We are a service company that writes greetings and advertisements on beaches for events, and we build our own field equipment. Raking letters by hand takes a crew most of a tide, and the letters come out uneven. We need a self-propelled beach sand message printer that scratches text into wet sand while one person looks on. It must not drive over what it has written.

One operator carries it from the van to the tide line. There it works on damp, salty sand in sun and spray, but not in rain. The operator needs to see which message is running, and to stop all motion with one press. The part that touches the sand will wear, and must be changed on the beach.

It also carries our action camera in its waterproof case. The case has two 3 mm fingers, 6.2 mm between centres, for an M5 screw. Our chargers take 11.1 V lithium packs.

| Item | Target or limit |
|---|---|
| Number built | 1 a year |
| Height of the written strip | at least 1.3 m |
| Spacing of the scratched lines | at most 40 mm |
| Depth of a line | at least 10 mm |
| Sand's force on the marking tip | 15 N |
| Length of message written in an hour | at least 5 m |
| Running time on a charge | 1 h at an average of 40 W, 11.1 V |
| Beach slope along the travel | up to 5° |
| Size ready for use | at most 2.7 × 0.4 × 0.35 m |
| Mass with battery and camera | at most 10 kg |
| Change of the worn tip | 5 min, hand tools |
| Surroundings | wet salt sand, spray, sun |

The designer's answer:

**1. What the sand asks**

I allow 8.2 kg, or 80 N on the ground. If rolling on damp sand costs a fifth of the weight, travel needs 16 N, and a 5° slope adds 80 × sin 5° = 7 N. The tip meets 15 N. At 5 m an hour and 35 mm between lines, each line may take 25 s.

**2. Straddle the writing**

A small rover would have to know its place on the beach, and would cross its own letters. A gantry rolls with its drums on either side of the strip and measures every mark from its own beam.

A row of fixed tips would write faster. At 40 mm spacing, 1.3 m needs 34 of them, and with all down they drag 34 × 15 = 510 N, six times the machine's weight. One tip on a carriage asks for 15 N. The carriage scratches one line along the beam, then the gantry rolls 35 mm.

**3. Four driven drums**

- Each drum is 102 mm across and 160 mm long. A 30 mm wheel would carry five times the load per millimetre of width. The axles stand 110 mm apart, which leaves 8 mm between drums.
- A NEMA 17 stepper running at 0.17 N m gives 0.17 / 0.051 = 3.3 N at a drum. Four give 13 N, short of the 23 N needed. A 20 to 60 tooth belt drive raises this to about 39 N, and makes a full motor step 0.53 mm.
- The 8 mm axle turns in two 608 bearings, 53 mm between centres. With half the machine on one drum, 40 N acts 103 mm outside the outer bearing, which then carries 40 × (103 + 53) / 53 = 118 N from the drum alone. The belt pulls upward too and adds to this.
- The axle's nuts clamp only metal: inner rings, spacers, pulley and a sleeve through the drum. Plastic in that stack would creep and loosen it.

**4. A beam that is also the track**

A 50 mm square aluminium tube with a 1.5 mm wall has a second moment of (50⁴ − 47⁴) / 12 = 114,000 mm⁴. The 12 N carriage, midway between drums 2,220 mm apart, bends it 12 × 2220³ / (48 × 70,000 × 114,000) = 0.34 mm. Its own 1.6 kg adds 0.3 mm. A round tube would let the carriage turn, and a slotted profile would collect sand.

Sixteen 626 bearings run on the four faces, in two groups 191 mm apart. Half the pins are set by screws, to take out the play. Sand that sticks to the tube would get under the rollers, so a felt frame on each end of the carriage wipes it off first.

**5. Pulling the carriage**

A screw of 8 mm lead would have to turn at 1,900 rpm for 250 mm/s, over 1.5 m and in blown sand. A toothed belt on a 20-tooth pulley moves 40 mm a turn, so 375 rpm is enough.

Sand takes 15 N, starting 1.2 kg at 2.5 m/s² takes 3 N, and I allow 4 N for rollers and chain and 4 N for the wipers: 26 N. A running torque of 0.197 N m, half of what the motor holds, gives 0.197 / 0.00637 = 31 N. A jack screw at the idler sets 20 N in the belt, more than half the pull, so the slack side stays tight.

**6. A blade that swings**

A vertical slide would collect sand in its guides. A blade on a servo has only the servo's own bearing. Its axis is 40 mm above the sand and its reach 70 mm. Lowered 48°, it cuts 13 mm deep; level, the hub clears the sand by 29 mm. It writes only while trailing, so that the drag tends to lift it rather than dig it in.

The worst steady torque is 15 × 0.07 = 1.05 N m. I let the 3.2 N m servo bear a third of its stall torque for long, 1.07 N m, which leaves almost no margin. The controller lifts the blade at 3 A, or after a second over 1.5 A.

**7. Power and leads**

- An 11.1 V, 5 Ah pack feeds a 5 A fuse, the main switch, a cut-off at 9.7 V and a latching stop button. The button cuts all five motors and the servo, but not the logic.
- The far end's two motor leads run inside the beam. The servo's lead runs in a chain that lies on its side. The carriage clears the beam by only 1 mm all round, so a chain cannot rest on the beam. A cord holds up its long run.
- Board plugs differ in type or number of ways, except the five motors', which share one pin-out.
- The board lies open on the perforated hood, where air and hands reach it. Spray reaches it too.

**8. Making one machine**

- Housings, drums, carriage, clamps, jaws, blade, battery holder, pod with its lid and camera bracket: filament printed in ASA, which stands sun. For one machine no mould is worth making. Roofs at 45° or pointed holes avoid support, and each housing prints on its outer face, with its bearing seats upright.
- Beam: sawn from 6063-T6 tube, drilled in a jig, then anodised 20 µm thick, because salt would pit bare aluminium.
- Axles: turned in 303 stainless, then milled and cross-drilled. Axle spacers and drum sleeves: turned in 6061-T6, then anodised like the beam.
- Controller board: etched FR4 with bought modules.
- Bought: steppers, heat sink, pulleys, belts, bearings, servo, chain, pack, display, switches, self-adhesive felt and stainless fasteners.

**9. Assembly and service**

1. Set the inserts. Press in each outer bearing, add the spacer tube, then press the inner bearing up to it.
2. Fit motors, axles, belts and drums. Raise the motors in their slots to tension the belts. Add the idler and camera bracket to one end, and the board, carriage motor with its heat sink, battery holder, home switch and pod to the other.
3. Lay rollers and pins in the carriage halves and tie them together. Stick a wiper on each end. Fit servo and blade.
4. Draw the two motor leads through the beam, slide on the carriage, then both ends, and bolt them.
5. Clamp and tension the long belt. Add chain, pack and camera.
6. Set the driver currents, and calibrate step and depth on damp sand.

One M3 screw frees the blade with its horn, so a spare travels ready on its own horn. The pack lifts out and is charged off the machine, on a balance charger, as it has no protection of its own.

**10. Check against the brief**

- Strip height: met, 1,504 mm between the buffers against 1,300. The drums run outside the strip, so they do not cross the writing.
- Line spacing: 35 mm against 40 by the motors' steps. Slip on the sand is to be measured, and the step corrected for it: driving slip narrows the spacing, sliding downhill widens it.
- Depth: met on level sand, 13 mm against 10 near the ends and up to 0.6 mm more where the beam sags. Ruts are to be tested.
- Tip force: 31 N against 26 N for the carriage, but not yet shown at 375 rpm. There the motor's own voltage, 0.42 / 2.12 × 39 = 7.8 V, uses up most of the pack's 11.1 V. Its torque curve is to be checked, and the carriage slowed if it falls short: 25 − 19 = 6 s a line are free. The servo, at 1.05 of its 1.07 N m, is to be tested for heat. Sideways, the drums need a friction coefficient of (15 + 3) / 80 = 0.23 as the carriage starts, to be tested.
- Rate: met by calculation. Out and back take 12 s, twenty blade moves 4 s, the step 0.7 s, starts and stops about 2 s: 19 s a line, or 6.6 m an hour against 5.
- Running time: 55.5 Wh / 40 W = 1.4 h, to be tested.
- Slope: the motors push enough by calculation, 39 N against 23 N, but the drums must also grip with a coefficient of 23 / 80 = 0.29. That and the allowance for rolling are still to be tested. Standing still is missed, because the drivers switch off after 30 s at rest and there is no brake.
- Size: met, 2.38 m long, about 0.35 m over the chain's bend and the display lead, 0.305 m high, against 2.7 × 0.4 × 0.35 m.
- Mass: 8.2 kg estimated against 10, to be weighed. Carrying by one person isn't shown: a strap at the point of balance and a catch for the carriage are to be worked out.
- Number built: met, no made piece needs a mould or die.
- One-press stop: met on the level, missed on a slope, because motors without current do not hold. One drum motor at each end needs a brake that springs shut whenever the motors lose current, and that alone holds 7 × 0.051 / 3 = 0.12 N m. Their place in the housings, their mass and their current are to be worked out. Message on show: met, a display of two lines in the pod's lid. Camera mount: met, three 2.9 mm fingers at 6.2 mm.
- Tip change: one screw, to be timed.
- Surroundings: missed in part. The board is bare, and the tube, though anodised, must be wiped after use. The steppers are unsealed, the pulleys' set screws are plain steel, and 303 axles pit in salt: these need covers, stainless screws and 316 steel. The board needs a splash-proof box. How the leads enter it is to be worked out, and the drivers' heat inside is to be tested. The wipers' drag, to be measured, may take at most 4 N of the 31 − 22 = 9 N that would be spare without them, because the pull of rollers and chain is itself a guess.

Other weak spots: nothing steers or measures slip, so unequal steps at the two ends correct the heading. The carriage's motor would soften its plastic shelf if held under current, hence the 30 s limit and a new homing before writing again. But at 19 s a line that limit never acts during writing, and the motor heats as much. The five motors draw 33 W, of which this one, by the squares of their currents, takes 10 W. If still air carries off 10 W/m² K, its bare 8,600 mm² would run 117 K above the air. With the 40 × 40 × 30 mm finned heat sink on its top, 23,000 mm² run 43 K above it, or at 78 °C in air of 35 °C. ASA softens near 95 °C, the sun adds heat, and fins 5 mm apart shed less than open faces, so an hour's run is to be tested, and a larger heat sink fitted if the shelf gives. The fins stand bare and at 78 °C burn a hand. They need a guard that lets air through, and until then must cool before anyone reaches for the pack or the board. By the same sum the four drum motors, at 5.7 W each and without a heat sink, run 66 K above the air, or at 101 °C, and would soften their plates. Set to a peak of 1.2 A instead of 1.5 A, they would run 66 × 0.8² = 42 K above it, and still push with 39 × 0.8 = 31 N against the 23 N needed. That too is to be tested over the hour. The cradle clears the sand by only 20 mm. How far the drums sink and scratched sand heaps up is to be measured, and the cradle set higher if it would touch.

The model that follows has no brakes, board's box, fin guard, carrying strap, carriage catch or salt-proof drive parts yet, and its drum motors are still rated at 1.5 A. All of this must be put right before its release.

design.py (build123d, millimetres) builds the pieces and their assembly, and ends with product, the parts list, where each made piece names the folder of its shop programs. Its other words: bodies: what moves as one, the first standing still; joins: how the copies of a body hold; joints: a tree, each at 0 in the pose drawn; stops: copies that meet at the end of a range; couples: gears, screws, belts and cables; followers: pushed along until they touch; rolls: how it runs on the floor; cables: drawn only; order: each copy with the way it comes from, and how far; show: about six seconds of the product at work; along: threaded on before the wire is fixed; slings: cloth or cord fast to two bodies; digs: goes into the ground; yearly: how many are made in a year; spec: the ratings, loads, sizes and flows of such a product; drives: what moves each axis; tools: tool points with their payload. Part 1 of 3:

FILE: design.py
"""Beach sand message printer: a gantry on four ribbed drums, with a belt-driven carriage and a servo stylus.

The gantry rolls along x. The beam runs along y, from the idler end (y = 0) to the control end.
"""

import math

from build123d import *


# ---------------------------------------------------------------- standard faces
# NEMA 17 flange
MOTOR_S, MOTOR_L, MOTOR_PITCH, MOTOR_PILOT, MOTOR_PILOT_H = 42.3, 40, 31, 22, 2
MOTOR_SHAFT_D, MOTOR_SHAFT_L, MOTOR_FLAT_L, MOTOR_THREAD_L = 5, 24, 15, 4.5
MOTOR_FRONT, MOTOR_REAR, MOTOR_CORNER, MOTOR_LEAD_Z, MOTOR_LEAD_L = 8, 9, 4.5, -34.6, 4
PLUG_W, PLUG_T, PLUG_L, PLUG_KEY = 13.8, 4.5, 7, 4  # JST PH plug, 6 ways
MOTOR_HOLES = [(x * MOTOR_PITCH / 2, y * MOTOR_PITCH / 2) for x in (-1, 1) for y in (-1, 1)]
SINK_S, SINK_H, SINK_BASE, SINK_FINS, SINK_FIN_T = 40, 30, 3, 7, 1.5  # heat sink on the back of the carriage's motor
FLAT, SET_SCREW_BITE = 0.5, 0.03  # depth of the flats under set screws, and of the screws' marks
# GT2 belts and pulleys
BELT_PITCH, BELT_W, BELT_BACK, BELT_LAND = 2, 6, 0.376, 0.254
BELT_TOOTH = [(-0.68, 0), (-0.22, 0.7), (0.22, 0.7), (0.68, 0)]  # along, deep; straight flanks
SMALL_TEETH, LARGE_TEETH, SHORT_BELT_L = 20, 60, 280
SMALL_R, LARGE_R = (teeth * BELT_PITCH / math.tau for teeth in (SMALL_TEETH, LARGE_TEETH))
PULLEY_L, PULLEY_HUB_L, PULLEY_FACE, PULLEY_FLANGE, SET_SCREW_L = 16, 7, 7, 1, 5
PULLEY_MID = PULLEY_HUB_L + PULLEY_FLANGE + PULLEY_FACE / 2
SMALL_PULLEY = dict(teeth=SMALL_TEETH, flange=16, hub=16, bore=MOTOR_SHAFT_D, screw=3)
LARGE_PULLEY = dict(teeth=LARGE_TEETH, flange=42, hub=20, bore=8, screw=4)
IDLER_D, IDLER_W, IDLER_RACE = 18, 8.6, 6.4
# Ball bearings 608 and 626: bore, inner ring's outside, outside, width
B608, B626 = (8, 12.5, 22, 7), (6, 10.2, 19, 6)
# Standard hobby servo
SERVO_L, SERVO_W, SERVO_EARS, SERVO_EAR_T, SERVO_UP, SERVO_DOWN, SERVO_AXIS = 40.4, 20, 54.5, 2.5, 10, 26.7, 10.1
SERVO_MID = SERVO_AXIS - SERVO_L / 2
SERVO_HOLES = [(SERVO_MID + x * 49.5 / 2, y * 5) for x in (-1, 1) for y in (-1, 1)]
SERVO_COLLAR, SERVO_SPLINE_D, SERVO_SPLINE_TOP, SERVO_LEAD_Z = 11.6, 5.9, 15.4, -22.7
HORN_D, HORN_T, HORN_TOP, HORN_PITCH, HORN_THREAD_L = 21, 2, 16.6, 15, 5.5
HORN_HOLES = PolarLocations(HORN_PITCH / 2, 4).locations
SERVO_PLUG, SERVO_SOCKET, SERVO_PLUG_IN = (2.7, 7.9, 14), (4.4, 10, 18), 9  # three-way servo connector
# Character display 1602; its I2C adapter sits on the pin row along the top edge
LCD_L, LCD_W, LCD_BEZEL_L, LCD_BEZEL_W, LCD_FRONT, PCB_T = 80, 36, 71.3, 24.3, 7.6, 1.6
LCD_HOLES = [(x * 15.5, y * 37.5) for x in (-1, 1) for y in (-1, 1)]
ADAPTER_W, ADAPTER_L, ADAPTER_AT, HEADER = 19, 41.5, (-7.8, -13), 2.5
# Subminiature microswitch with a roller lever
SWITCH_L, SWITCH_T, SWITCH_PITCH, SWITCH_HINGE = 19.8, 6.4, 9.5, (-8.6, 7.6)
LEVER_L, LEVER_W, LEVER_TILT, LEVER_ROLLER_D, LEVER_RISE = 16, 3.6, 12.5, 4.8, 3.4
SWITCH_PRESSED = 14.4  # the roller's top above the holes: free at 16.8, it switches at 14.8 and stops at 14
# Strain relief bushing for a 3.8 cord
GRIP_HOLE, GRIP_FLATS, GRIP_PANEL, GRIP_HEAD, GRIP_HEAD_T, GRIP_L, POD_LEAD_D = 8, 7.3, 1.6, 11, 4.8, 12, 3.8
# Round rocker switch and 16 mm stop button
ROCKER_HOLE, ROCKER_PANEL, ROCKER_TILT = 20, 2.2, 10
STOP_D, STOP_HOLE, STOP_COLLAR, STOP_THREAD_L, STOP_STROKE = 16, 16.2, 20, 9.5, 4
# Action camera fingers
FINGER_T, FINGER_PITCH, FINGER_R = 3, 3.1, 7.5
# Metric fasteners by thread: clearance hole, hole for a heat-set insert, across flats, nut height, lock nut height, washer (bore, outside, thick)
CLEAR = {2: 2.4, 3: 3.4, 4: 4.5, 5: 5.5, 6: 6.6}
INSERT_D = {3: 4, 4: 5}
FLATS = {2: 4, 3: 5.5, 5: 8, 6: 10, 8: 13}
NUT_H = {2: 1.6, 3: 2.4, 5: 4.7, 6: 5.2, 8: 6.8}
LOCK_H = {5: 6.2, 6: 7, 8: 9.2}
WASHER = {2: (2.2, 5, 0.3), 3: (3.2, 7, 0.5), 5: (5.3, 10, 1), 6: (6.4, 12, 1.6), 8: (8.4, 16, 1.6)}
WIDE_WASHER, SHIM = (5.3, 15, 1), (5.1, 7, 0.5)  # both for M5
PILOT = {2.2: 1.8, 2.9: 2.3}  # for screws that cut their own thread
LEAD_IN, PUSH_FIT = 0.6, 0.2

# ---------------------------------------------------------------- beam
BEAM_S, BEAM_L, BEAM_Z = 50, 2000, 75
BEAM_WALL = 1.5
BEAM_START = 10  # from a housing's outer face
SPAN = BEAM_L + 2 * BEAM_START
CROSS_BOLT_YS, SPOT_D, SPOT_DEPTH = (32, 52), 11, 1  # cross bolts and the seats of their washers
WIRE_Y, WIRE_HOLE_D = 18, 20  # open notch in the tube's top, which passes the motor leads with their plugs

# ---------------------------------------------------------------- drums and axles
DRUM_D, DRUM_L, DRUM_EDGE, RIBS, RIB_H = 102, 160, 3, 64, 1.5
DISH_D, DISH_FLOOR_D, DISH_DEPTH = 92, 30, 28
GROOVE_FLOOR, GROOVE_MOUTH = 1.2, 3.6  # section of the grooves between the ribs
DRUM_WALL, DRUM_HUB_D, DRUM_WEBS, DRUM_WEB_T, DRUM_BOSS_H = 1.6, 17, 4, 1.2, 7
AXLE_X, AXLE_Z, AXLE_D, AXLE_PITCH = 55, DRUM_D / 2, 8, 1.25
AXLE_L, AXLE_INNER_Y, AXLE_CHAMFER = 245, 73, 1
AXLE_THREADS = (13, 22)  # inner and outer end
RING_D, RING_BORE, RING_L, RING_CHAMFER, TUBE_LEAD_IN = 12, 8.2, 2, 0.3, 0.4
PIN_D, PIN_L, PIN_SUNK, PIN_CLEAR = 2, 24, 4, 3  # cross pin that drives the drum, and its hole in the sleeve
AXLE_FLAT_L = 8
PULLEY_Y = -RING_L
SHORT_BELT_Y = PULLEY_Y - PULLEY_MID
DRUM_Y = PULLEY_Y - PULLEY_L - WASHER[8][2]
AXLE_FLAT_AT = AXLE_INNER_Y - PULLEY_Y + PULLEY_HUB_L / 2
AXLE_PIN_AT = AXLE_INNER_Y - DRUM_Y + PIN_SUNK
STRAIGHTS = SHORT_BELT_L - math.pi * (SMALL_R + LARGE_R)
CENTRES = (STRAIGHTS + math.sqrt(STRAIGHTS**2 - 8 * (LARGE_R - SMALL_R) ** 2)) / 4
MOTOR_Z = AXLE_Z + CENTRES

# ---------------------------------------------------------------- end housings
HOUSING_W, HOUSING_TOP, HOUSING_WAIST, PLATE_T, WALL, HOOD_L = 166, 197, 140, 6, 4, 103
SIDE_PROFILE = [(HOOD_L, HOUSING_TOP), (HOOD_L, 188), (90, 175), (90, 156), (46, 143), (24, 126), (24, AXLE_Z)]
BOSS_D, BOSS_L, BOSS_WEB = 30, 60, 6
BOSS_BORE, SEAT_PRESS = RING_D + 1, 0.08
SHOULDER_PLAY = 0.4  # the spacer tube keeps the inboard bearing off its shoulder, so that the axle's nuts don't load the balls
OVER_BEARINGS = BOSS_L + SHOULDER_PLAY
SOCKET_S, SOCKET_L, COLUMN_W = BEAM_S + 0.4, 62, 62
COLUMN_FOOT = BEAM_Z - COLUMN_W / 2
SHELF_TOP, SHELF_T, SHELF_L, SHELF_AXIS, GUSSET_FOOT, GUSSET_END = 151.5, 8, 150, 127, 119, 125
SHELF_UNDER, SHELF_MID = SHELF_TOP - SHELF_T, SHELF_TOP - SHELF_T / 2
IDLER_NOSE, MOTOR_NOSE = [(COLUMN_W / 2, GUSSET_END), (6, SHELF_L)], [(COLUMN_W / 2, 132), (21, SHELF_L)]
IDLER_SLEEVE_D, IDLER_SLOT_YS, JACK_L, JACK_NUT_Y = 8, (124, 132), 16, 140.4  # tensioner of the long belt
MOTOR_TRAVEL, SHAFT_SLOT, PILOT_RECESS_D, PILOT_RECESS_H = 16, 10, MOTOR_PILOT + 0.4, MOTOR_PILOT_H + 0.2
SEAM_Z, SEAM_L, SEAM_DEPTH = 154, 70, 0.3
VENT_D, VENT_PITCH, VENT_ROWS, VENT_COLUMNS = 4, 13, 7, 12
VENTS = [((column - (VENT_COLUMNS - 2 + row % 2) / 2) * VENT_PITCH, row * VENT_PITCH) for row in range(1, VENT_ROWS + 1) for column in range(VENT_COLUMNS - 1 + row % 2)]
SIDE_HOLE_YS, SIDE_HOLE_Z = (26, 80), 182
SIDE_PAD_D, SIDE_INSERT_L = 11, 6
LEAD_HOLE_X, LEAD_HOLE_Z = 38.5, 106
LEAD_WINDOW = (14.5, 7)  # the lead's two holes pass its plugs
BUFFER_D, BUFFER_BORE, BUFFER_H = 8, 3.2, 3
LONG_BELT_Z = SHELF_UNDER - WIDE_WASHER[2] - SHIM[2] - IDLER_W / 2
LONG_CENTRES = SPAN - 2 * SHELF_AXIS

# ---------------------------------------------------------------- carriage (sizes from its middle, on the beam's axis)
CARRIAGE_Y, HALF_L, SLEEVE_S, SLEEVE_BORE = 542, 105, 85, BEAM_S + 2
SLEEVE_WALL, ROLLER_BLOCK_L, SLEEVE_DRAIN_D = 2.5, 24, 10
ROLLER_R = (BEAM_S + B626[2]) / 2
ROLLER_Y, ROLLER_X, ROLLER_PLAY = HALF_L - B626[2] / 2, 18, 0.4
ROLLER_PIN_D, ROLLER_PIN_L, ROLLER_PIN_HOLE = B626[0] - 0.02, 60, B626[0] + PUSH_FIT  # a slip fit in bearings and carriage
ROLLER_PIN_STOP, KNOCK_OUT_D = 29, 2.5  # the step that a pin stops on, and the hole that it is pushed out through
ROLLER_HUB_D, ROLLER_HUB_L, ROLLER_LAND, ROLLER_SETTING = 9, 0.6, 8, 0.5
# The four pins of a half, with +z away from the beam: top and one side are fixed, the two opposite are set by screws.
PIN_SEATS = [Location((0, 0, 0), (0, turn, 0)) * Location((0, ROLLER_Y, ROLLER_R)) for turn in (0, 90, 180, 270)]
PIN_MOUTHS = [-1, 1, 1, -1]  # the end that each goes in at: level pins at the side, upright ones from below
SET_SEATS = PIN_SEATS[2:]
RAMP_L, RAMP_DEPTH, RAMP_W = 9, 3.5, 8  # for the home switch
TIE_L = 225
WIPER_S, WIPER_T = BEAM_S + 9, 3  # passes between the washers of the tie rods
TIES = [(x * ROLLER_R, z * ROLLER_R) for x in (-1, 1) for z in (-1, 1)]
TOWER_T, TOWER_TOP, TOWER_FOOT_Y, TOWER_TOP_Y, TOWER_FLARE = 7, 75, 12, 45, 6
CRADLE_X, CRADLE_POST, CRADLE_FOOT = 70, 12, -55
CRADLE_HAUNCH = 6.5  # shortens the bridge between the ribs
CRADLE_PLAN = [(SLEEVE_S / 2, 66), (57, 50), (CRADLE_X, 28)]
UPPER_RIB_TOP, LOWER_RIB_TOP, SERVO_Z, SERVO_PLAY = 13, -27, -35, 0.3
SERVO_NOTCH_R, SERVO_SOCKET_Z = 3.8, -24
CLAMP_Y, CLAMP_L, CLAMP_T, CLAMP_SCREW_PITCH, CLAMP_SCREW_Z, CLAMP_PLAY = 82, 44, 11.5, 24, 70.5, 0.3
CLAMP_RELIEF, CLAMP_RELIEF_TOP = 1.5, 45  # room beside the top roller
JAW_FACE, JAW_TEETH_H, BELT_SQUEEZE = BELT_LAND - SMALL_R, BELT_W + 2 * CLAMP_PLAY, 0.15
JAW_FOOT = LONG_BELT_Z - BEAM_Z - JAW_TEETH_H / 2
CLAMP_HOLES = [(side * CLAMP_SCREW_PITCH / 2, CLAMP_SCREW_Z) for side in (-1, 1)]
ARM_L, ARM_T, ARM_HUB_D, ARM_BORE, ARM_TIP_T = 70, 6, 22, 6.6, 4
ARM_TIP_R = 5
STYLUS_RANGE = [-25, 50]
STOP_Y = SHELF_L + BUFFER_H + HALF_L
CARRIAGE_RANGE = [STOP_Y - CARRIAGE_Y, SPAN - STOP_Y - CARRIAGE_Y]

# ---------------------------------------------------------------- cable chain, 10 x 20 inside
CHAIN_PITCH, CHAIN_T, CHAIN_W, CHAIN_IN_T, CHAIN_IN_W, CHAIN_BAR = 20, 15, 27, 10, 20, 11
CHAIN_Z, CHAIN_X, CHAIN_START = 136.5, -34, 66
CHAIN_FIRST, CHAIN_BEND, CHAIN_STRAIGHT, CHAIN_BOW, CHAIN_BOW_TURN = 7, 8, 8, 63, 0.12  # links in each stretch, and degrees a link in the bow
CHAIN_END_L, CHAIN_SCREWS, CHAIN_SCREW_OFF = 38, (14, 28), 3
CHAIN_FOOT = CHAIN_Z - CHAIN_W / 2

# ---------------------------------------------------------------- control end
BATTERY_T, BATTERY_W, BATTERY_L = 26, 45, 135
HOLDER_X, HOLDER_Y, HOLDER_Z, HOLDER_W, HOLDER_L, HOLDER_H, HOLDER_FLOOR = -77, 1936, 104, 36, 66, 96, 3
HOLDER_EAR_L, HOLDER_HOLE_YS, HOLDER_SINK, BATTERY_PLAY, DRAIN_D = 32, (26, 40), 5.5, 1.5, 5
BATTERY_Y = HOLDER_Y + 7
SEAT_X, SEAT_YS = -38, (1880, 1925)  # chain seat
SWITCH_X, SWITCH_Y, SWITCH_SETTING = -SLEEVE_S / 2 - SWITCH_PRESSED, 1845, 1  # the home switch hangs beside the carriage's way
SWITCH_ARM_W, SWITCH_ARM_T, SWITCH_NUT_SUNK = 13, 7, 2
POD_Y, POD_Z, POD_TILT, POD_W, POD_L, POD_H, POD_WALL = 1972, 176, 38, 54, 150, 40, 4
POD_CHEEK, POD_EAR_W, POD_EAR_H, POD_BOSS_D, LID_START, LID_T, LID_PLAY = 15, 18, 12, 7, 3, 2.2, 0.3
POD_EARS, POD_BACK = [SPAN - y - POD_Y for y in SIDE_HOLE_YS], POD_WALL / math.cos(math.radians(POD_TILT))
LID_SCREWS = [(u, v * (POD_L / 2 - 5.5)) for u in (11, POD_W - 4.5) for v in (-1, 1)]
POD_BACK_WALL = 2.4  # thinner, for the display's adapter
LCD_AT, ROCKER_AT, STOP_AT = (31, -12), (20, -22), (35, -22)  # in lid, side wall and end wall
STOP_SINK = 1  # thins the wall to what the button's nut takes
POD_SIDE_LEAD, POD_END_LEADS = (0, -13), [(19, -6), (29, -6)]
BOARD_X, BOARD_Y, BOARD_W, BOARD_L, BOARD_SPACER = 1.5 * VENT_PITCH, SPAN - 4 * VENT_PITCH, 116, 88, 6
BOARD_HOLES = [(x * 4 * VENT_PITCH, y * 3 * VENT_PITCH) for x in (-1, 1) for y in (-1, 1)]
BOARD_Z = HOUSING_TOP + BOARD_SPACER
# Places of the board's sockets, from its middle
MOTOR_SOCKETS = [(x, -38) for x in (-38, -19, 0, 19, 38)]
SOCKETS = {"servo": (-53, -22), "home": (-53, -9), "display": (53, -17.75), "battery": (52, -2), "main switch": (52, 13), "stop": (52, 26)}
SOCKET_TOP = PCB_T + 8

# ---------------------------------------------------------------- camera
CAMERA_X, CAMERA_Y, CAMERA_PIVOT, CAMERA_YAW, CAMERA_TILT = 5 * VENT_PITCH, 7 * VENT_PITCH, 21, 53, 50
CAMERA_W, CAMERA_T, CAMERA_H, CAMERA_LIFT, LENS_D, LENS_X = 70, 26, 46, 9, 28, -17
CAMERA_MID = Vector(7, -3, CAMERA_LIFT + CAMERA_H / 2)
BRACKET_D, BRACKET_T, BRACKET_FINGER_T = 24, 7, 2.9
NUT_BOSS_R, NUT_BOSS_L, NUT_GRIP = 6, 2.8, 0.04  # holds the dome nut captive
FINGERS_HALF = 2 * FINGER_PITCH + BRACKET_FINGER_T / 2

UP = (Align.CENTER, Align.CENTER, Align.MIN)
DOWN = (Align.CENTER, Align.CENTER, Align.MAX)
X, Y, Z = Vector(1, 0, 0), Vector(0, 1, 0), Vector(0, 0, 1)


def at(origin, z_dir, x_dir=None):
    return Location(Plane(origin, x_dir=x_dir, z_dir=z_dir))


def across(y):
    """The upright plane at y, drawn in x and z. Its normal is -y."""
    return Plane.XZ.offset(-y)


def mirrored(points):
    """A closed outline from its right half."""
    return [*points, *[(-u, v) for u, v in reversed(points)]]


def gable(width, start, end):
    """An opening that runs from start to end and then to a point, so that its roof prints."""
    return [(-width / 2, start), (width / 2, start), (width / 2, end), (0, end + width / 2), (-width / 2, end)]


# ================================================================ made pieces
def make_beam():
    with BuildPart() as beam:
        with BuildSketch(across(0)):
            Rectangle(BEAM_S, BEAM_S)
            Rectangle(BEAM_S - 2 * BEAM_WALL, BEAM_S - 2 * BEAM_WALL, mode=Mode.SUBTRACT)
        extrude(amount=BEAM_L / 2, both=True)
        for side in (-1, 1):
            with Locations(*[at((0, side * (SPAN / 2 - y), 0), X) for y in CROSS_BOLT_YS]):
                Cylinder(CLEAR[5] / 2, BEAM_S, mode=Mode.SUBTRACT)
            with Locations((0, side * (SPAN / 2 - WIRE_Y), 0)):
                Cylinder(WIRE_HOLE_D / 2, BEAM_S, align=UP, mode=Mode.SUBTRACT)
    return beam.part


def housing_body(nose, vented=lambda x, y: True):
    """Both ends: motor plate, perforated hood, beam socket, belt shelf and two bearing bosses."""
    half, boss_r, column = HOUSING_W / 2, BOSS_D / 2, COLUMN_W / 2
    axles = [(-AXLE_X, AXLE_Z), (AXLE_X, AXLE_Z)]
    motors = [(-AXLE_X, MOTOR_Z), (AXLE_X, MOTOR_Z)]
    flank = [(half, HOUSING_TOP), (half, HOUSING_WAIST), (AXLE_X + boss_r, AXLE_Z)]
    with BuildPart() as housing:
        # hood and side walls
        with BuildSketch(across(0)):
            Polygon(*mirrored(flank[::-1]), align=None)
            Polygon(*mirrored([(x - WALL, min(z, HOUSING_TOP - WALL)) for x, z in flank[::-1]]), align=None, mode=Mode.SUBTRACT)
        extrude(amount=HOOD_L, dir=Y)
        with BuildSketch(Plane.YZ):
            Polygon((0, AXLE_Z), *SIDE_PROFILE[::-1], (0, HOUSING_TOP), align=None)
        extrude(amount=half, both=True, mode=Mode.INTERSECT)
        # motor plate
        with BuildSketch(across(0)):
            Polygon(*mirrored([(column, COLUMN_FOOT), (AXLE_X - 5, AXLE_Z - boss_r + 1), *flank[::-1]]), align=None)
        extrude(amount=PLATE_T, dir=Y)
        # a fine seam crosses it between the motors
        with BuildSketch(Plane.YZ):
            Polygon((0, SEAM_Z - SEAM_DEPTH), (SEAM_DEPTH, SEAM_Z), (0, SEAM_Z + SEAM_DEPTH), align=None)
        extrude(amount=SEAM_L / 2, both=True, mode=Mode.SUBTRACT)
        # bearing bosses, webbed to the column
        with BuildSketch(across(0)):
            with Locations(*axles):
                Circle(boss_r)
            with Locations((0, AXLE_Z)):
                Rectangle(2 * AXLE_X, BOSS_WEB)
        extrude(amount=BOSS_L, dir=Y)
        # column, and the shelf on two gussets
        with Locations((0, SOCKET_L / 2, COLUMN_FOOT)):
            Box(COLUMN_W, SOCKET_L, SHELF_TOP - COLUMN_FOOT, align=UP)
        with BuildSketch(Plane.XY.offset(SHELF_UNDER)):
            Polygon(*mirrored([(column, SOCKET_L), *nose]), align=None)
        extrude(amount=SHELF_T)
        with BuildSketch(*[Plane.YZ.offset(side * (column - WALL / 2)) for side in (-1, 1)]):
            Polygon((SOCKET_L, GUSSET_FOOT), (GUSSET_END, SHELF_UNDER), (SOCKET_L, SHELF_UNDER), align=None)
        extrude(amount=WALL / 2, both=True)
        # the column is hollow above the socket
        with BuildSketch(Plane.XY.offset(SHELF_TOP)):
            Polygon(*mirrored([(column - WALL, PLATE_T), (column - WALL, SOCKET_L - column + 2), (2, SOCKET_L - WALL)]), align=None)
        extrude(amount=BEAM_Z + column - SHELF_TOP, mode=Mode.SUBTRACT)
        # socket for the 50 mm square tube
        with BuildSketch(across(BEAM_START)):
            with Locations((0, BEAM_Z)):
                Rectangle(SOCKET_S, SOCKET_S)
        extrude(amount=SOCKET_L, dir=Y, mode=Mode.SUBTRACT)
        mouth = housing.faces().filter_by(Axis.Y).filter_by_position(Axis.Y, SOCKET_L - 0.1, SOCKET_L + 0.1)[0]
        chamfer(mouth.inner_wires()[0].edges(), 1)
        with Locations(*[at((0, y, BEAM_Z), X) for y in CROSS_BOLT_YS]):
            Cylinder(CLEAR[5] / 2, COLUMN_W, mode=Mode.SUBTRACT)
        with Locations(*[at((side * column, y, BEAM_Z), side * X) for y in CROSS_BOLT_YS for side in (-1, 1)]):
            Cylinder(SPOT_D / 2, SPOT_DEPTH, align=DOWN, mode=Mode.SUBTRACT)
        # window in the socket's roof, over the beam's notch
        with BuildSketch(Plane.XY.offset(BEAM_Z)):
            Polygon(*gable(WIRE_HOLE_D, BEAM_START, 2 * WIRE_Y - BEAM_START), align=None)
        extrude(amount=column, mode=Mode.SUBTRACT)
        # press seats for 608 bearings; the bore between them centres the spacer tube
        seat_r, seat_l = (B608[2] - SEAT_PRESS) / 2, B608[3]
        seat = [(0, 0), (seat_r + LEAD_IN, 0), (seat_r, LEAD_IN), (seat_r, seat_l), (BOSS_BORE / 2, seat_l)]
        for x, z in axles:
            with BuildSketch(Plane.XY.offset(z)):
                with Locations((x, 0)):
                    Polygon(*seat, *[(r, BOSS_L - y) for r, y in reversed(seat)], align=None)
            revolve(axis=Axis((x, 0, z), Y), mode=Mode.SUBTRACT)
            # a tapered hexagon leaves six ledges for the outer ring, which print as short bridges
            for y, way in ((seat_l, Y), (BOSS_L - seat_l, -Y)):
                with BuildSketch(Plane((x, y, z), X, way)):
                    RegularPolygon(seat_r + 0.1, 6)
                extrude(amount=seat_r - BOSS_BORE / 2, taper=45, mode=Mode.SUBTRACT)
        # NEMA 17 faces in slots, which tension the drum belts
        with BuildSketch(across(0)):
            with Locations(*motors):
                SlotCenterToCenter(MOTOR_TRAVEL, SHAFT_SLOT, rotation=90)
                with Locations(*MOTOR_HOLES):
                    SlotCenterToCenter(MOTOR_TRAVEL, CLEAR[3], rotation=90)
        extrude(amount=PLATE_T, dir=Y, mode=Mode.SUBTRACT)
        with BuildSketch(across(PLATE_T)):
            with Locations(*motors):
                SlotCenterToCenter(MOTOR_TRAVEL, PILOT_RECESS_D, rotation=90)
        extrude(amount=PILOT_RECESS_H, mode=Mode.SUBTRACT)
        # staggered vents, which also take the screws of board and camera
        with BuildSketch(Plane.XY.offset(HOUSING_TOP)):
            with Locations(*[spot for spot in VENTS if vented(*spot)]):
                Circle(VENT_D / 2)
        extrude(amount=-WALL, mode=Mode.SUBTRACT)
        with Locations(*[at((0, y, SIDE_HOLE_Z), X) for y in SIDE_HOLE_YS]):
            Cylinder(INSERT_D[4] / 2, HOUSING_W, mode=Mode.SUBTRACT)
    return housing.part


def make_idler_housing():
    """A pointed shelf carries the idler, and the leads of both motors go down the column into the beam."""
    column, slot_from, slot_to = COLUMN_W / 2, *IDLER_SLOT_YS
    trap = FLATS[3] + PUSH_FIT
    with BuildPart() as housing:
        add(housing_body(IDLER_NOSE))
        # the idler's sleeve slides in a slot, and a jack screw in a captive nut pushes it against the belt's pull
        with BuildSketch(Plane.XY.offset(SHELF_UNDER)):
            SlotCenterPoint((0, (slot_from + slot_to) / 2), (0, slot_to), IDLER_SLEEVE_D + 0.3)
        extrude(amount=SHELF_T, mode=Mode.SUBTRACT)
        with Locations((0, slot_to, SHELF_MID)):  # the screw's way is square and starts with a step, so that the trap's roof prints as bridges
            Box(CLEAR[3], SHELF_L - slot_to, CLEAR[3], align=(Align.CENTER, Align.MIN, Align.CENTER), mode=Mode.SUBTRACT)
        with Locations((0, JACK_NUT_Y + NUT_H[3], SHELF_MID)):
            Box(trap, 0.8, CLEAR[3], mode=Mode.SUBTRACT)
        with BuildSketch(across(JACK_NUT_Y + NUT_H[3])):
            with Locations((0, SHELF_MID)):
                RegularPolygon(trap / 2, 6, major_radius=False, rotation=90)
                Rectangle(trap, SHELF_T / 2, align=(Align.CENTER, Align.MAX))
        extrude(amount=NUT_H[3] + PUSH_FIT, mode=Mode.SUBTRACT)
        # one motor's lead crosses the outer face between two windows
        with BuildSketch(across(0)):
            with Locations((-LEAD_HOLE_X, LEAD_HOLE_Z), (LEAD_HOLE_X, LEAD_HOLE_Z)):
                RectangleRounded(*LEAD_WINDOW, 1)
        extrude(amount=PLATE_T, dir=Y, mode=Mode.SUBTRACT)
        # both leads enter the column at its side
        with BuildSketch(Plane((column, 0, BEAM_Z + column + LEAD_WINDOW[1] / 2), Z, -X)):
            Polygon(*gable(LEAD_WINDOW[1], BEAM_START, 2 * WIRE_Y - BEAM_START), align=None)
        extrude(amount=WALL, mode=Mode.SUBTRACT)
    return housing.part


def make_control_housing():
    """The carriage's motor stands on the shelf, and a corner of the hood is cut away for the battery holder."""
    notch_x, notch_y = -HOLDER_X - HOLDER_W / 2 - 0.3, SPAN - HOLDER_Y - HOLDER_L / 2 - 0.3
    pad_h = SIDE_INSERT_L - WALL
    with BuildPart() as housing:
        add(housing_body(MOTOR_NOSE, lambda x, y: x < notch_x - VENT_D or y < notch_y - VENT_D))
        # NEMA 17 face on the shelf; the pilot's recess runs to a point, so that it prints
        with BuildSketch(Plane((0, SHELF_AXIS, SHELF_TOP), X, Z)):
            Circle(SHAFT_SLOT / 2)
            with Locations(*MOTOR_HOLES):
                Circle(CLEAR[3] / 2)
        extrude(amount=-SHELF_T, mode=Mode.SUBTRACT)
        with BuildSketch(Plane((0, SHELF_AXIS, SHELF_TOP), X, Z)):
            Circle(PILOT_RECESS_D / 2)
            Rectangle(PILOT_RECESS_D / 2, PILOT_RECESS_D / 2, rotation=45, align=Align.MIN)
        extrude(amount=-PILOT_RECESS_H, mode=Mode.SUBTRACT)
        with Locations((notch_x, notch_y, HOLDER_Z)):
            Box(HOLDER_W, HOOD_L, HOLDER_H, align=Align.MIN, mode=Mode.SUBTRACT)
        # pads for the inserts of holder and pod
        with Locations(*[at((side * HOUSING_W / 2, y, SIDE_HOLE_Z), side * X) for side, ys in ((1, HOLDER_HOLE_YS), (-1, SIDE_HOLE_YS)) for y in ys]):
            Cylinder(SIDE_PAD_D / 2, WALL, align=DOWN)
            with Locations((0, 0, -WALL)):
                Cone(SIDE_PAD_D / 2, SIDE_PAD_D / 2 + pad_h, pad_h, align=DOWN)
            Cylinder(INSERT_D[4] / 2, SIDE_INSERT_L, align=DOWN, mode=Mode.SUBTRACT)
    return housing.part


def make_drum():
    """Stands on its inner face; the dish is at the top."""
    r, core, floor = DRUM_D / 2, DRUM_D / 2 - RIB_H, DRUM_L - DISH_DEPTH
    bore, hub, inside, boss = (RING_D + PUSH_FIT) / 2, DRUM_HUB_D / 2, core - DRUM_WALL, DISH_FLOOR_D / 2
    eaves, ledge = DRUM_L - DRUM_EDGE - 1, 1.5
    with BuildPart() as hollow:  # its roof rises from the hub at 45 degrees, and prints without support
        with BuildSketch(Plane.XZ):
            Polygon((hub, DRUM_BOSS_H), (boss, DRUM_BOSS_H), (boss, DRUM_WALL), (inside, DRUM_WALL), (inside, eaves), (inside - ledge, eaves), (hub, eaves + ledge - inside + hub), align=None)
        revolve(axis=Axis.Z)
        with PolarLocations(core / 2, DRUM_WEBS):
            Box(core, DRUM_WEB_T, DRUM_L, align=UP, mode=Mode.SUBTRACT)
    with BuildPart() as drum:
        with BuildSketch():
            Circle(r)
            with PolarLocations(core, RIBS, start_angle=180 / RIBS):
                Polygon((0, -GROOVE_FLOOR / 2), (RIB_H, -GROOVE_MOUTH / 2), (RIB_H, GROOVE_MOUTH / 2), (0, GROOVE_FLOOR / 2), align=None, mode=Mode.SUBTRACT)
        extrude(amount=DRUM_L)
        # bevelled rim, dish and bore
        with BuildSketch(Plane.XZ):
            Polygon((bore + LEAD_IN, 0), (r + 1, 0), (r + 1, DRUM_L - DRUM_EDGE - 1), (r - DRUM_EDGE, DRUM_L), (DISH_D / 2, DRUM_L), (boss, floor), (bore, floor), (bore, LEAD_IN), align=None)
        revolve(axis=Axis.Z, mode=Mode.INTERSECT)
        # slot for the cross pin
        Box(PIN_L + 1, PIN_D + PUSH_FIT, PIN_SUNK + PIN_D / 2 + 0.4, align=UP, mode=Mode.SUBTRACT)
        add(hollow.part, mode=Mode.SUBTRACT)
    return drum.part


def make_axle():
    """Cold-drawn bar. From the inner end outward: M8, seats for two 608 bearings, the pulley's flat, the cross pin's hole, M8."""
    with BuildPart() as axle:
        Cylinder(AXLE_D / 2, AXLE_L, align=UP)
        chamfer(axle.edges().filter_by(GeomType.CIRCLE), AXLE_CHAMFER)
        with Locations((0, AXLE_D - FLAT, AXLE_FLAT_AT)):
            Box(AXLE_D, AXLE_D, AXLE_FLAT_L, mode=Mode.SUBTRACT)
        with Locations(at((0, 0, AXLE_PIN_AT), Y)):
            Cylinder(PIN_D / 2, AXLE_D, mode=Mode.SUBTRACT)
    return axle.part


def spacer(length, lead_in=0):
    with BuildPart() as sleeve:
        Cylinder(RING_D / 2, length, align=UP)
        chamfer(sleeve.edges().filter_by(GeomType.CIRCLE), RING_CHAMFER)
        Cylinder(RING_BORE / 2, length, align=UP, mode=Mode.SUBTRACT)
        if lead_in:
            chamfer(sleeve.edges().filter_by(GeomType.CIRCLE).group_by(SortBy.RADIUS)[0], lead_in)
    return sleeve.part


def make_spacer_tube():
    return spacer(OVER_BEARINGS - 2 * B608[3], TUBE_LEAD_IN)


def make_spacer_ring():
    return spacer(RING_L)


def make_drum_sleeve():
    """Runs through the drum's hub from washer to washer, so that the axle's nuts clamp metal only."""
    with BuildPart() as sleeve:
        add(spacer(DRUM_L - DISH_DEPTH, TUBE_LEAD_IN))
        with Locations(at((0, 0, PIN_SUNK), Y)):
            Cylinder(PIN_CLEAR / 2, RING_D, mode=Mode.SUBTRACT)
    return sleeve.part


def roller_pocket(setting):
    """Its round floor, between two flat lands, holds a 626 bearing in line with the pin; the hubs touch the inner ring only."""
    _, _, outside, width = B626
    hub = width / 2 + ROLLER_PLAY
    with BuildPart() as pocket:
        with BuildSketch(Plane.YZ):
            with Locations((outside / 2 - ROLLER_PLAY, 0)):
                RectangleRounded(2 * outside, outside + 2 * (ROLLER_PLAY + setting), outside / 2)
            with Locations((-ROLLER_LAND, 0)):
                Rectangle(outside, outside + 2, align=(Align.MIN, Align.CENTER))
        extrude(amount=hub + ROLLER_HUB_L, both=True)
        with Locations(at(X * hub, X), at(-X * hub, -X)):
            Cone(ROLLER_HUB_D / 2, ROLLER_HUB_D / 2 + ROLLER_HUB_L, ROLLER_HUB_L, align=UP, mode=Mode.SUBTRACT)
    return pocket.part


def make_carriage_half():
    """Used twice, back to back. Eight rollers at its end, a belt tower on top, half a servo cradle on each side."""
    outer, room = SLEEVE_S / 2, SLEEVE_S - 2 * SLEEVE_WALL
    window_foot, window_top = SERVO_Z - SERVO_AXIS - SERVO_PLAY, SERVO_Z - SERVO_AXIS + SERVO_L + SERVO_PLAY
    window, post_x = SERVO_W / 2 + SERVO_PLAY, CRADLE_X - CRADLE_POST
    post_y = window + 8
    with BuildPart() as cradle:
        for foot, top in ((window_top, UPPER_RIB_TOP), (-outer, LOWER_RIB_TOP)):
            with BuildSketch(Plane.XY.offset(foot)):
                Polygon((outer, 0), (CRADLE_X, 0), *CRADLE_PLAN[::-1], align=None)
            extrude(amount=top - foot)
        with BuildSketch(Plane.YZ.offset(post_x)):
            Polygon((0, CRADLE_FOOT), (window + 2, CRADLE_FOOT), (window + 2 - outer - CRADLE_FOOT, -outer), (post_y + CRADLE_HAUNCH, LOWER_RIB_TOP),
                    (post_y, LOWER_RIB_TOP + CRADLE_HAUNCH), (post_y, window_top - CRADLE_HAUNCH), (post_y + CRADLE_HAUNCH, window_top), (0, window_top), align=None)
        extrude(amount=CRADLE_POST)
        # window for a standard servo, the way of its lead, and a notch that lets its grommet pass
        with Locations((outer, 0, window_foot)):
            Box(CRADLE_X, window, window_top - window_foot, align=Align.MIN, mode=Mode.SUBTRACT)
            Box(post_x - outer, window, SLEEVE_S, align=Align.MIN, mode=Mode.SUBTRACT)
        with Locations(at((CRADLE_X, 0, window_foot), X)):
            Cylinder(SERVO_NOTCH_R, CRADLE_POST, align=DOWN, mode=Mode.SUBTRACT)
        with Locations(*[at((CRADLE_X, y, SERVO_Z - x), X) for x, y in SERVO_HOLES if y > 0]):
            Cylinder(PILOT[2.9] / 2, CRADLE_POST, align=DOWN, mode=Mode.SUBTRACT)
    with BuildPart() as tower:
        with BuildSketch(across(0)):
            Polygon(*mirrored([(TOWER_T / 2 + TOWER_FLARE, outer), (TOWER_T / 2, outer + TOWER_FLARE), (TOWER_T / 2, TOWER_TOP)]), align=None)
        extrude(amount=HALF_L, dir=Y)
        with BuildSketch(Plane.YZ):
            Polygon((TOWER_FOOT_Y, outer), (HALF_L, outer), (HALF_L, TOWER_TOP), (TOWER_TOP_Y, TOWER_TOP), align=None)
        extrude(amount=outer, both=True, mode=Mode.INTERSECT)
        with Locations(*[at((0, CLAMP_Y + y, z), X) for y, z in CLAMP_HOLES]):
            Cylinder(CLEAR[3] / 2, TOWER_T, mode=Mode.SUBTRACT)
    pockets, eaves = {setting: roller_pocket(setting) for setting in (0, ROLLER_SETTING)}, ROLLER_PIN_HOLE / math.sqrt(8)
    with BuildPart() as half:
        with BuildSketch(across(0)):
            RectangleRounded(SLEEVE_S, SLEEVE_S, 2)
            Rectangle(SLEEVE_BORE, SLEEVE_BORE, mode=Mode.SUBTRACT)
            with Locations(*TIES):
                Circle(CLEAR[6] / 2, mode=Mode.SUBTRACT)
        extrude(amount=HALF_L, dir=Y)
        # hollow between the four corner posts, with a drain for water and sand in its floor
        with BuildSketch(across(0)):
            Rectangle(room, SLEEVE_BORE + 5)
            Rectangle(SLEEVE_BORE + 5, room)
        extrude(amount=HALF_L - ROLLER_BLOCK_L, dir=Y, mode=Mode.SUBTRACT)
        with Locations((0, 0, -outer)):
            Cylinder(SLEEVE_DRAIN_D / 2, SLEEVE_WALL, align=UP, mode=Mode.SUBTRACT)
        # two rollers on each pin, which slips in up to a step and is shut in by a tie rod; the beam presses a fixed pin to the outer side of its hole
        for seat, mouth in zip(PIN_SEATS, PIN_MOUTHS):
            setting = ROLLER_SETTING if seat in SET_SEATS else 0
            with Locations(seat):
                with Locations((-ROLLER_X, 0, 0), (ROLLER_X, 0, 0)):
                    add(pockets[setting], mode=Mode.SUBTRACT)
                Cylinder(KNOCK_OUT_D / 2, SLEEVE_S, rotation=(0, 90, 0), mode=Mode.SUBTRACT)
                with Locations(at(mouth * X * outer, mouth * X)):
                    Cone(ROLLER_PIN_HOLE / 2 - LEAD_IN, ROLLER_PIN_HOLE / 2 + setting + LEAD_IN, 2 * LEAD_IN + setting, align=DOWN, mode=Mode.SUBTRACT)
            with BuildSketch(Plane(seat * at(-mouth * X * ROLLER_PIN_STOP, mouth * X, Z))):
                with Locations((0 if setting else (ROLLER_PIN_D - ROLLER_PIN_HOLE) / 2, 0)):
                    if setting:
                        SlotCenterToCenter(2 * setting, ROLLER_PIN_HOLE)
                    else:
                        Circle(ROLLER_PIN_HOLE / 2)
                    # the hole's roof runs to a point, so that it prints
                    Polygon((-eaves - setting, mouth * eaves), (eaves + setting, mouth * eaves), (0, mouth * (2 * eaves + setting)), align=None)
            extrude(amount=ROLLER_PIN_STOP + outer, mode=Mode.SUBTRACT)
        # two pins lie in slots, and a set screw on the middle of each takes out the play
        with Locations(*SET_SEATS):
            Cylinder(INSERT_D[3] / 2, outer - ROLLER_R, align=UP, mode=Mode.SUBTRACT)
        # a ramp lifts the home switch's roller onto the sleeve's side
        with BuildSketch(Plane.XY.offset(HOLDER_Z - SWITCH_T / 2 - BEAM_Z)):
            Polygon((-outer, HALF_L - RAMP_L), (RAMP_DEPTH - outer, HALF_L), (-outer, HALF_L), align=None)
        extrude(amount=RAMP_W / 2, both=True, mode=Mode.SUBTRACT)
        add(tower.part)
        add(cradle.part)
        mirror(cradle.part, about=Plane.YZ)
    return half.part


def make_belt_jaw():
    """Lies on the tower's trailing side, and takes the teeth of the GT2 belt's end."""
    with BuildPart() as jaw:
        with Locations((JAW_FACE, 0, JAW_FOOT)):
            Box(-TOWER_T / 2 - JAW_FACE, CLAMP_L, TOWER_TOP - JAW_FOOT, align=(Align.MIN, Align.CENTER, Align.MIN))
        with BuildSketch(Plane.XY.offset(JAW_FOOT)):
            with Locations((JAW_FACE, 0)):
                with GridLocations(0, BELT_PITCH, 1, CLAMP_L // BELT_PITCH + 1):
                    Polygon(*[(1.1 * deep, 1.05 * along) for along, deep in BELT_TOOTH], align=None)
        extrude(amount=JAW_TEETH_H, mode=Mode.SUBTRACT)
        with Locations(*[at((JAW_FACE, y, z), X) for y, z in CLAMP_HOLES]):
            Cylinder(CLEAR[3] / 2, TOWER_T, align=UP, mode=Mode.SUBTRACT)
    return jaw.part


def clamp_body(side):
    """A block that two screws draw onto the jaw. Its recess squeezes the belt into the teeth, and shuts it in. Its back is relieved at the end by the roller."""
    face, back, foot = -TOWER_T / 2 - CLAMP_PLAY, -TOWER_T / 2 - CLAMP_T, SLEEVE_S / 2
    recess, ledge, roof = BELT_SQUEEZE - BELT_BACK - SMALL_R, JAW_FOOT - CLAMP_PLAY, JAW_FOOT + JAW_TEETH_H
    with BuildPart() as clamp:
        with BuildSketch(across(0)):
            Polygon((back, foot), (face - TOWER_FLARE, foot), (face, foot + TOWER_FLARE), (face, ledge), (recess, ledge), (recess, roof),
                    (JAW_FACE, roof + LEAD_IN), (JAW_FACE, TOWER_TOP), (back + 3, TOWER_TOP), (back, TOWER_TOP - 3), align=None)
        extrude(amount=CLAMP_L / 2, both=True)
        with BuildSketch(across(side * (ROLLER_Y - CLAMP_Y))):
            Polygon((back, foot), (back + CLAMP_RELIEF, foot), (back + CLAMP_RELIEF, CLAMP_RELIEF_TOP), (back, CLAMP_RELIEF_TOP + CLAMP_RELIEF), align=None)
        extrude(amount=B626[2] / 2, both=True, mode=Mode.SUBTRACT)
        with Locations(*[at((JAW_FACE, y, z), X) for y, z in CLAMP_HOLES]):
            Cylinder(INSERT_D[3] / 2, 7, align=DOWN, mode=Mode.SUBTRACT)
    return clamp.part


def make_belt_clamp():
    return clamp_body(-1)


def make_chain_clamp():
    """The belt clamp with a foot for the chain's moving end."""
    foot, rise, back = SLEEVE_S / 2, CHAIN_FOOT - BEAM_Z - SLEEVE_S / 2, -TOWER_T / 2 - CLAMP_T
    with BuildPart() as clamp:
        add(clamp_body(1))
        with Locations((CHAIN_X, CHAIN_START - CLAMP_Y + CHAIN_END_L / 2 + 4, foot)):
            Box(CHAIN_T + 2, CHAIN_END_L - 8, rise, align=UP)
        with Locations((back, -CLAMP_L / 2, foot)):
            Box(back - CHAIN_X, CLAMP_L / 2 + 4, rise, align=(Align.MAX, Align.MIN, Align.MIN))
        with Locations(*[(x, y - CARRIAGE_Y - CLAMP_Y, foot) for x, y in chain_screws()[:2]]):
            Cylinder(INSERT_D[3] / 2, rise, align=UP, mode=Mode.SUBTRACT)
    return clamp.part


def make_stylus_arm():
    """A thin blade that lies on the servo's round horn and points along -y. It is the wearing piece, and comes off with the horn's screw."""
    hub, reach = ARM_HUB_D / 2, ARM_L - ARM_TIP_R
    flank = math.asin((hub - ARM_TIP_R) / reach)
    with BuildPart() as arm:
        with BuildSketch():
            Circle(hub)
            with Locations((0, -reach)):
                Circle(ARM_TIP_R)
            Polygon(*mirrored([(r * math.cos(flank), y - r * math.sin(flank)) for r, y in ((ARM_TIP_R, -reach), (hub, 0))]), align=None)
        extrude(amount=ARM_T)
        with BuildSketch(Plane.YZ):
            Polygon((-ARM_L, ARM_TIP_T), (-hub, ARM_T), (-ARM_L, ARM_T), align=None)
        extrude(amount=hub, both=True, mode=Mode.SUBTRACT)
        Cylinder(ARM_BORE / 2, ARM_T, align=UP, mode=Mode.SUBTRACT)
        with Locations(*HORN_HOLES):
            Cylinder(PILOT[2.2] / 2, ARM_T - 0.8, align=UP, mode=Mode.SUBTRACT)
    return arm.part

def make_battery_holder():
    """Pocket for the pack, with a seat for the chain's fixed end and an arm for the home switch. Origin: the middle of its underside."""
    origin = Vector(HOLDER_X, HOLDER_Y, HOLDER_Z)
    wall_x, seat_h, (seat_from, seat_to) = -HOUSING_W / 2 - HOLDER_X, CHAIN_FOOT - HOLDER_Z, (y - HOLDER_Y for y in SEAT_YS)
    switch_x, switch_y, pack_y, knot_y = SWITCH_X - HOLDER_X, SWITCH_Y - HOLDER_Y, BATTERY_Y - HOLDER_Y, 8 - HOLDER_L / 2
    seat_x = HOLDER_W / 2 - 4
    with BuildPart() as holder:
        Box(HOLDER_W, HOLDER_L, HOLDER_H, align=UP)
        with BuildSketch(Plane.YZ.offset(-HOLDER_W / 2)):
            with Locations((HOLDER_L / 2, HOLDER_H)):
                Polygon((0, 0), (0, -2 * HOLDER_EAR_L), (HOLDER_EAR_L, -HOLDER_EAR_L), (HOLDER_EAR_L, 0), align=None)
        extrude(amount=wall_x + HOLDER_W / 2)
        with Locations((seat_x, seat_from, 0)):
            Box(SEAT_X - HOLDER_X - seat_x, seat_to - seat_from, seat_h, align=Align.MIN)
            Box(SWITCH_ARM_W, seat_from - switch_y + SWITCH_L / 2, SWITCH_ARM_T, align=(Align.MIN, Align.MAX, Align.MIN))
        with Locations((0, pack_y, HOLDER_FLOOR)):
            Box(BATTERY_T + BATTERY_PLAY, BATTERY_W + BATTERY_PLAY, HOLDER_H, align=UP, mode=Mode.SUBTRACT)
        chamfer(holder.faces().sort_by(Axis.Z)[-1].inner_wires()[0].edges(), 1)
        # a second pocket takes the knot of the stay cord
        with Locations((0, knot_y, HOLDER_FLOOR)):
            Box(HOLDER_W - 6, 11, HOLDER_H, align=UP, mode=Mode.SUBTRACT)
        with Locations((0, pack_y), (0, knot_y)):
            Cylinder(DRAIN_D / 2, HOLDER_FLOOR, align=UP, mode=Mode.SUBTRACT)
        with Locations(at(STAY_AT - origin, -Y)):
            Hole(2.5, 4)
        with Locations(*[at((-HOLDER_W / 2, SPAN - y - HOLDER_Y, SIDE_HOLE_Z - HOLDER_Z), -X) for y in HOLDER_HOLE_YS]):
            CounterBoreHole(CLEAR[4] / 2, 4, HOLDER_SINK, HOLDER_W / 2)
        with Locations(*[Vector(x, y, CHAIN_FOOT) - origin for x, y in chain_screws()[2:]]):
            Hole(INSERT_D[3] / 2, 7)
        # slots, in which the switch is set toward the carriage from below; its nuts slide in channels on top
        screws = [(switch_x, switch_y + side * SWITCH_PITCH / 2) for side in (-1, 1)]
        with BuildSketch():
            with Locations(*screws):
                SlotCenterToCenter(2 * SWITCH_SETTING, CLEAR[2])
        extrude(amount=SWITCH_ARM_T, mode=Mode.SUBTRACT)
        with Locations(*[(x, y, SWITCH_ARM_T) for x, y in screws]):
            Box(FLATS[2] + 1 + 2 * SWITCH_SETTING, FLATS[2] + PUSH_FIT, SWITCH_NUT_SUNK, align=DOWN, mode=Mode.SUBTRACT)
    return holder.part


def pod_grips():
    """Where the three leads enter the pod, with +z outward and +x up."""
    return [at((POD_W, *POD_SIDE_LEAD), X, Z), *(at((u, POD_L / 2, w), Y, Z) for u, w in POD_END_LEADS)]


def make_pod():
    """Open at z = 0. Its slanted back lies on the housing's side wall."""
    lean, rise = math.sin(math.radians(POD_TILT)), math.cos(math.radians(POD_TILT))
    slant, back, blunt = lean / rise, POD_BACK_WALL / rise, 1
    wall = Plane((0, 0, 0), x_dir=Y, z_dir=(rise, 0, lean))
    section = [(blunt, 0), (blunt, -blunt / slant), (POD_H * slant, -POD_H), (POD_W, -POD_H), (POD_W, 0)]
    with BuildPart() as skin:
        with BuildSketch(across(0)):
            Polygon(*section, align=None)
        extrude(amount=POD_L / 2, both=True)
    with BuildPart() as pod:
        add(skin.part)
        with BuildSketch(across(0)):
            Polygon((back, 0), (back + (POD_H - POD_WALL) * slant, POD_WALL - POD_H), (POD_W - POD_WALL, POD_WALL - POD_H), (POD_W - POD_WALL, 0), align=None)
        extrude(amount=POD_L / 2 - POD_WALL, both=True, mode=Mode.SUBTRACT)
        with Locations(*LID_SCREWS):
            Cylinder(POD_BOSS_D / 2, POD_H, align=DOWN)
        add(skin.part, mode=Mode.INTERSECT)
        with Locations(*LID_SCREWS):
            Hole(PILOT[2.9] / 2, 9)
        # the front wall runs on past the hood's edge
        with BuildSketch(across(-POD_L / 2)):
            Polygon((blunt, 0), (0, 0), (-POD_CHEEK * rise, -POD_CHEEK * lean), (POD_H * slant - POD_CHEEK / rise, -POD_H), (POD_H * slant, -POD_H), align=None)
        extrude(amount=POD_WALL, dir=Y)
        # two ears
        with BuildSketch(wall):
            with Locations(*[(v, 0) for v in POD_EARS]):
                with Locations((0, (POD_EAR_H - WALL) / 2)):
                    Rectangle(POD_EAR_W, POD_EAR_H + WALL)
                with Locations((0, SIDE_HOLE_Z - POD_Z)):
                    Circle(CLEAR[4] / 2, mode=Mode.SUBTRACT)
        extrude(amount=POD_WALL)
        # stop button, main switch and three cord grips; the wall is thinned to what each of them takes
        with Locations(at((STOP_AT[0], POD_L / 2, STOP_AT[1]), Y)):
            CounterBoreHole(STOP_HOLE / 2, STOP_COLLAR / 2 + 0.5, STOP_SINK, POD_WALL)
        with Locations(at((POD_W, *ROCKER_AT), X)):
            Cylinder(ROCKER_HOLE / 2, POD_WALL, align=DOWN, mode=Mode.SUBTRACT)
            with Locations((0, 0, -ROCKER_PANEL)):
                Cone(ROCKER_HOLE / 2 + 1.5 + POD_WALL - ROCKER_PANEL, ROCKER_HOLE / 2 + 1.5, POD_WALL - ROCKER_PANEL, align=DOWN, mode=Mode.SUBTRACT)
        for grip in pod_grips():
            with BuildSketch(Plane(grip)):
                Circle(GRIP_HOLE / 2)
                Rectangle(GRIP_HOLE, GRIP_FLATS, mode=Mode.INTERSECT)
            extrude(amount=-POD_WALL, mode=Mode.SUBTRACT)
            with Locations(grip * Location((-GRIP_HEAD / 2, 0, -GRIP_PANEL))):
                Box(POD_H, GRIP_HEAD, POD_WALL - GRIP_PANEL, align=(Align.MIN, Align.CENTER, Align.MAX), mode=Mode.SUBTRACT)
    return pod.part


def make_pod_lid():
    post = LCD_FRONT - LID_T
    with BuildPart() as lid:
        with Locations((LID_START, 0, 0)):
            Box(POD_W - LID_START, POD_L, LID_T, align=(Align.MIN, Align.CENTER, Align.MIN))
        with Locations(LCD_AT):
            with Locations(*LCD_HOLES):
                Cylinder(2.5, post, align=DOWN)
                with Locations((0, 0, -post)):
                    Cylinder(PILOT[2.2] / 2, post + 0.8, align=UP, mode=Mode.SUBTRACT)
        with BuildSketch():
            with Locations(LCD_AT):
                Rectangle(LCD_BEZEL_W + 0.6, LCD_BEZEL_L + 0.6)
            with Locations(*LID_SCREWS):
                Circle(1.6)
            with Locations(*[(0, v) for v in POD_EARS]):
                Rectangle(2 * (POD_BACK + LID_PLAY), POD_EAR_W + 2 * LID_PLAY)
        extrude(amount=LID_T, mode=Mode.SUBTRACT)
    return lid.part


def make_camera_bracket():
    nut_seat = Plane(Location((0, 0, CAMERA_PIVOT), (0, 0, CAMERA_YAW)) * at(-X * FINGERS_HALF, -X, Z))
    with BuildPart() as bracket:
        Cylinder(BRACKET_D / 2, BRACKET_T, align=UP)
        chamfer(bracket.edges().sort_by(Axis.Z)[-1], 1.5)
        # three fingers of the action camera mount
        for k in (-2, 0, 2):
            with BuildSketch(Plane(lift(0, CAMERA_YAW) * Location(Plane.YZ.offset(k * FINGER_PITCH)))):
                Rectangle(2 * FINGER_R, CAMERA_PIVOT, align=(Align.CENTER, Align.MIN))
                with Locations((0, CAMERA_PIVOT)):
                    Circle(FINGER_R)
                    Circle(CLEAR[5] / 2, mode=Mode.SUBTRACT)
            extrude(amount=BRACKET_FINGER_T / 2, both=True)
        # a boss, whose hexagon pocket grips the dome nut, tapers down to the foot
        with BuildSketch(nut_seat):
            Circle(NUT_BOSS_R)
            Polygon((0, 1 - NUT_BOSS_R), (0, NUT_BOSS_R - 1), (-CAMERA_PIVOT, 3), (-CAMERA_PIVOT, -3), align=None)
        extrude(amount=NUT_BOSS_L)
        with BuildSketch(nut_seat):
            RegularPolygon((FLATS[5] - NUT_GRIP) / 2, 6, major_radius=False)
        extrude(amount=NUT_BOSS_L, mode=Mode.SUBTRACT)
        with GridLocations(VENT_PITCH, 0, 2, 1):
            Cylinder(INSERT_D[3] / 2, BRACKET_T - 1.5, align=UP, mode=Mode.SUBTRACT)
    return bracket.part


def make_board():
    with BuildPart() as board:
        with BuildSketch():
            Rectangle(BOARD_W, BOARD_L)
            with Locations(*BOARD_HOLES):
                Circle(1.6, mode=Mode.SUBTRACT)
        extrude(amount=PCB_T)
    return board.part


# ================================================================ bought units
def motor_block(top, height):
    with BuildPart() as block:
        with Locations((0, 0, top)):
            Box(MOTOR_S, MOTOR_S, height, align=DOWN)
        chamfer(block.edges().filter_by(Axis.Z), MOTOR_CORNER)
    return block.part


def make_motor_caps():
    with BuildPart() as caps:
        add(motor_block(0, MOTOR_FRONT))
        add(motor_block(MOTOR_REAR - MOTOR_L, MOTOR_REAR))
        Cylinder(MOTOR_PILOT / 2, MOTOR_PILOT_H, align=UP)
        with Locations((0, 0, MOTOR_PILOT_H)):
            Hole(MOTOR_SHAFT_D / 2 + 0.1, MOTOR_PILOT_H + MOTOR_FRONT - 1)
        with Locations(*MOTOR_HOLES):
            Cylinder(1.5, MOTOR_THREAD_L, align=DOWN, mode=Mode.SUBTRACT)
        with Locations((0, 0, -MOTOR_L)):
            Cylinder(4, 1.2, align=UP, mode=Mode.SUBTRACT)
            with Locations(*MOTOR_HOLES):
                Cylinder(2.8, 1.2, align=UP, mode=Mode.SUBTRACT)
        with Locations((0, -(MOTOR_S + MOTOR_LEAD_L) / 2, MOTOR_LEAD_Z)):  # socket for the lead's plug
            Box(PLUG_W + 2.2, MOTOR_LEAD_L, PLUG_T + 2.5)
        add(MOTOR_PLUG * make_motor_plug(PLUG_W - 0.06), mode=Mode.SUBTRACT)
    return caps.part


MOTOR_PLUG = at((0, -MOTOR_S / 2, MOTOR_LEAD_Z), -Y, X)


def make_motor_plug(width=PLUG_W):
    with BuildPart() as plug:
        Box(width, PLUG_T, PLUG_L, align=UP)
        with Locations((0, PLUG_T / 2, 0)):
            Box(PLUG_KEY, 1.2, PLUG_L, align=UP)
    return plug.part


def make_motor_stator():
    return motor_block(-MOTOR_FRONT, MOTOR_L - MOTOR_FRONT - MOTOR_REAR)


def make_motor_shaft():
    with BuildPart() as shaft:
        with Locations((0, 0, MOTOR_SHAFT_L)):
            Cylinder(MOTOR_SHAFT_D / 2, MOTOR_SHAFT_L + MOTOR_FRONT - 1.2, align=DOWN)
        chamfer(shaft.edges().group_by(Axis.Z)[-1], 0.3)
        with Locations((0, MOTOR_SHAFT_D - FLAT, MOTOR_SHAFT_L)):
            Box(MOTOR_SHAFT_D, MOTOR_SHAFT_D, MOTOR_FLAT_L, align=DOWN, mode=Mode.SUBTRACT)
    return shaft.part


def make_heat_sink():
    with BuildPart() as sink:
        Box(SINK_S, SINK_S, SINK_BASE, align=UP)
        with GridLocations((SINK_S - SINK_FIN_T) / (SINK_FINS - 1), 0, SINK_FINS, 1):
            Box(SINK_FIN_T, SINK_S, SINK_H, align=UP)
    return sink.part


def gt2_wheel(teeth):
    r = teeth * BELT_PITCH / math.tau - BELT_LAND
    with BuildSketch() as wheel:
        Circle(r)
        with PolarLocations(r, teeth):
            Polygon((0.3, 0.75), (-0.75, 0.4), (-0.75, -0.4), (0.3, -0.75), align=None, mode=Mode.SUBTRACT)
    return wheel.sketch


def make_pulley(teeth, flange, hub, bore, screw):
    wheel = gt2_wheel(teeth)
    with BuildPart() as pulley:
        extrude(Plane.XY.offset(PULLEY_HUB_L + PULLEY_FLANGE) * wheel, PULLEY_FACE)
        Cylinder(hub / 2, PULLEY_HUB_L, align=UP)
        with Locations((0, 0, PULLEY_HUB_L), (0, 0, PULLEY_L - PULLEY_FLANGE)):
            Cylinder(flange / 2, PULLEY_FLANGE, align=UP)
        Cylinder(bore / 2, PULLEY_L, align=UP, mode=Mode.SUBTRACT)
        with Locations(*[at((0, 0, PULLEY_HUB_L / 2), way) for way in (X, Y)]):
            Cylinder(screw / 2, hub, align=UP, mode=Mode.SUBTRACT)
    return pulley.part


def set_screw_tips(bore):
    """One set screw bites into the round, the other into the flat."""
    return [(way * (reach - SET_SCREW_BITE) + Z * (PULLEY_HUB_L / 2), way) for way, reach in ((X, bore / 2), (Y, bore / 2 - FLAT))]
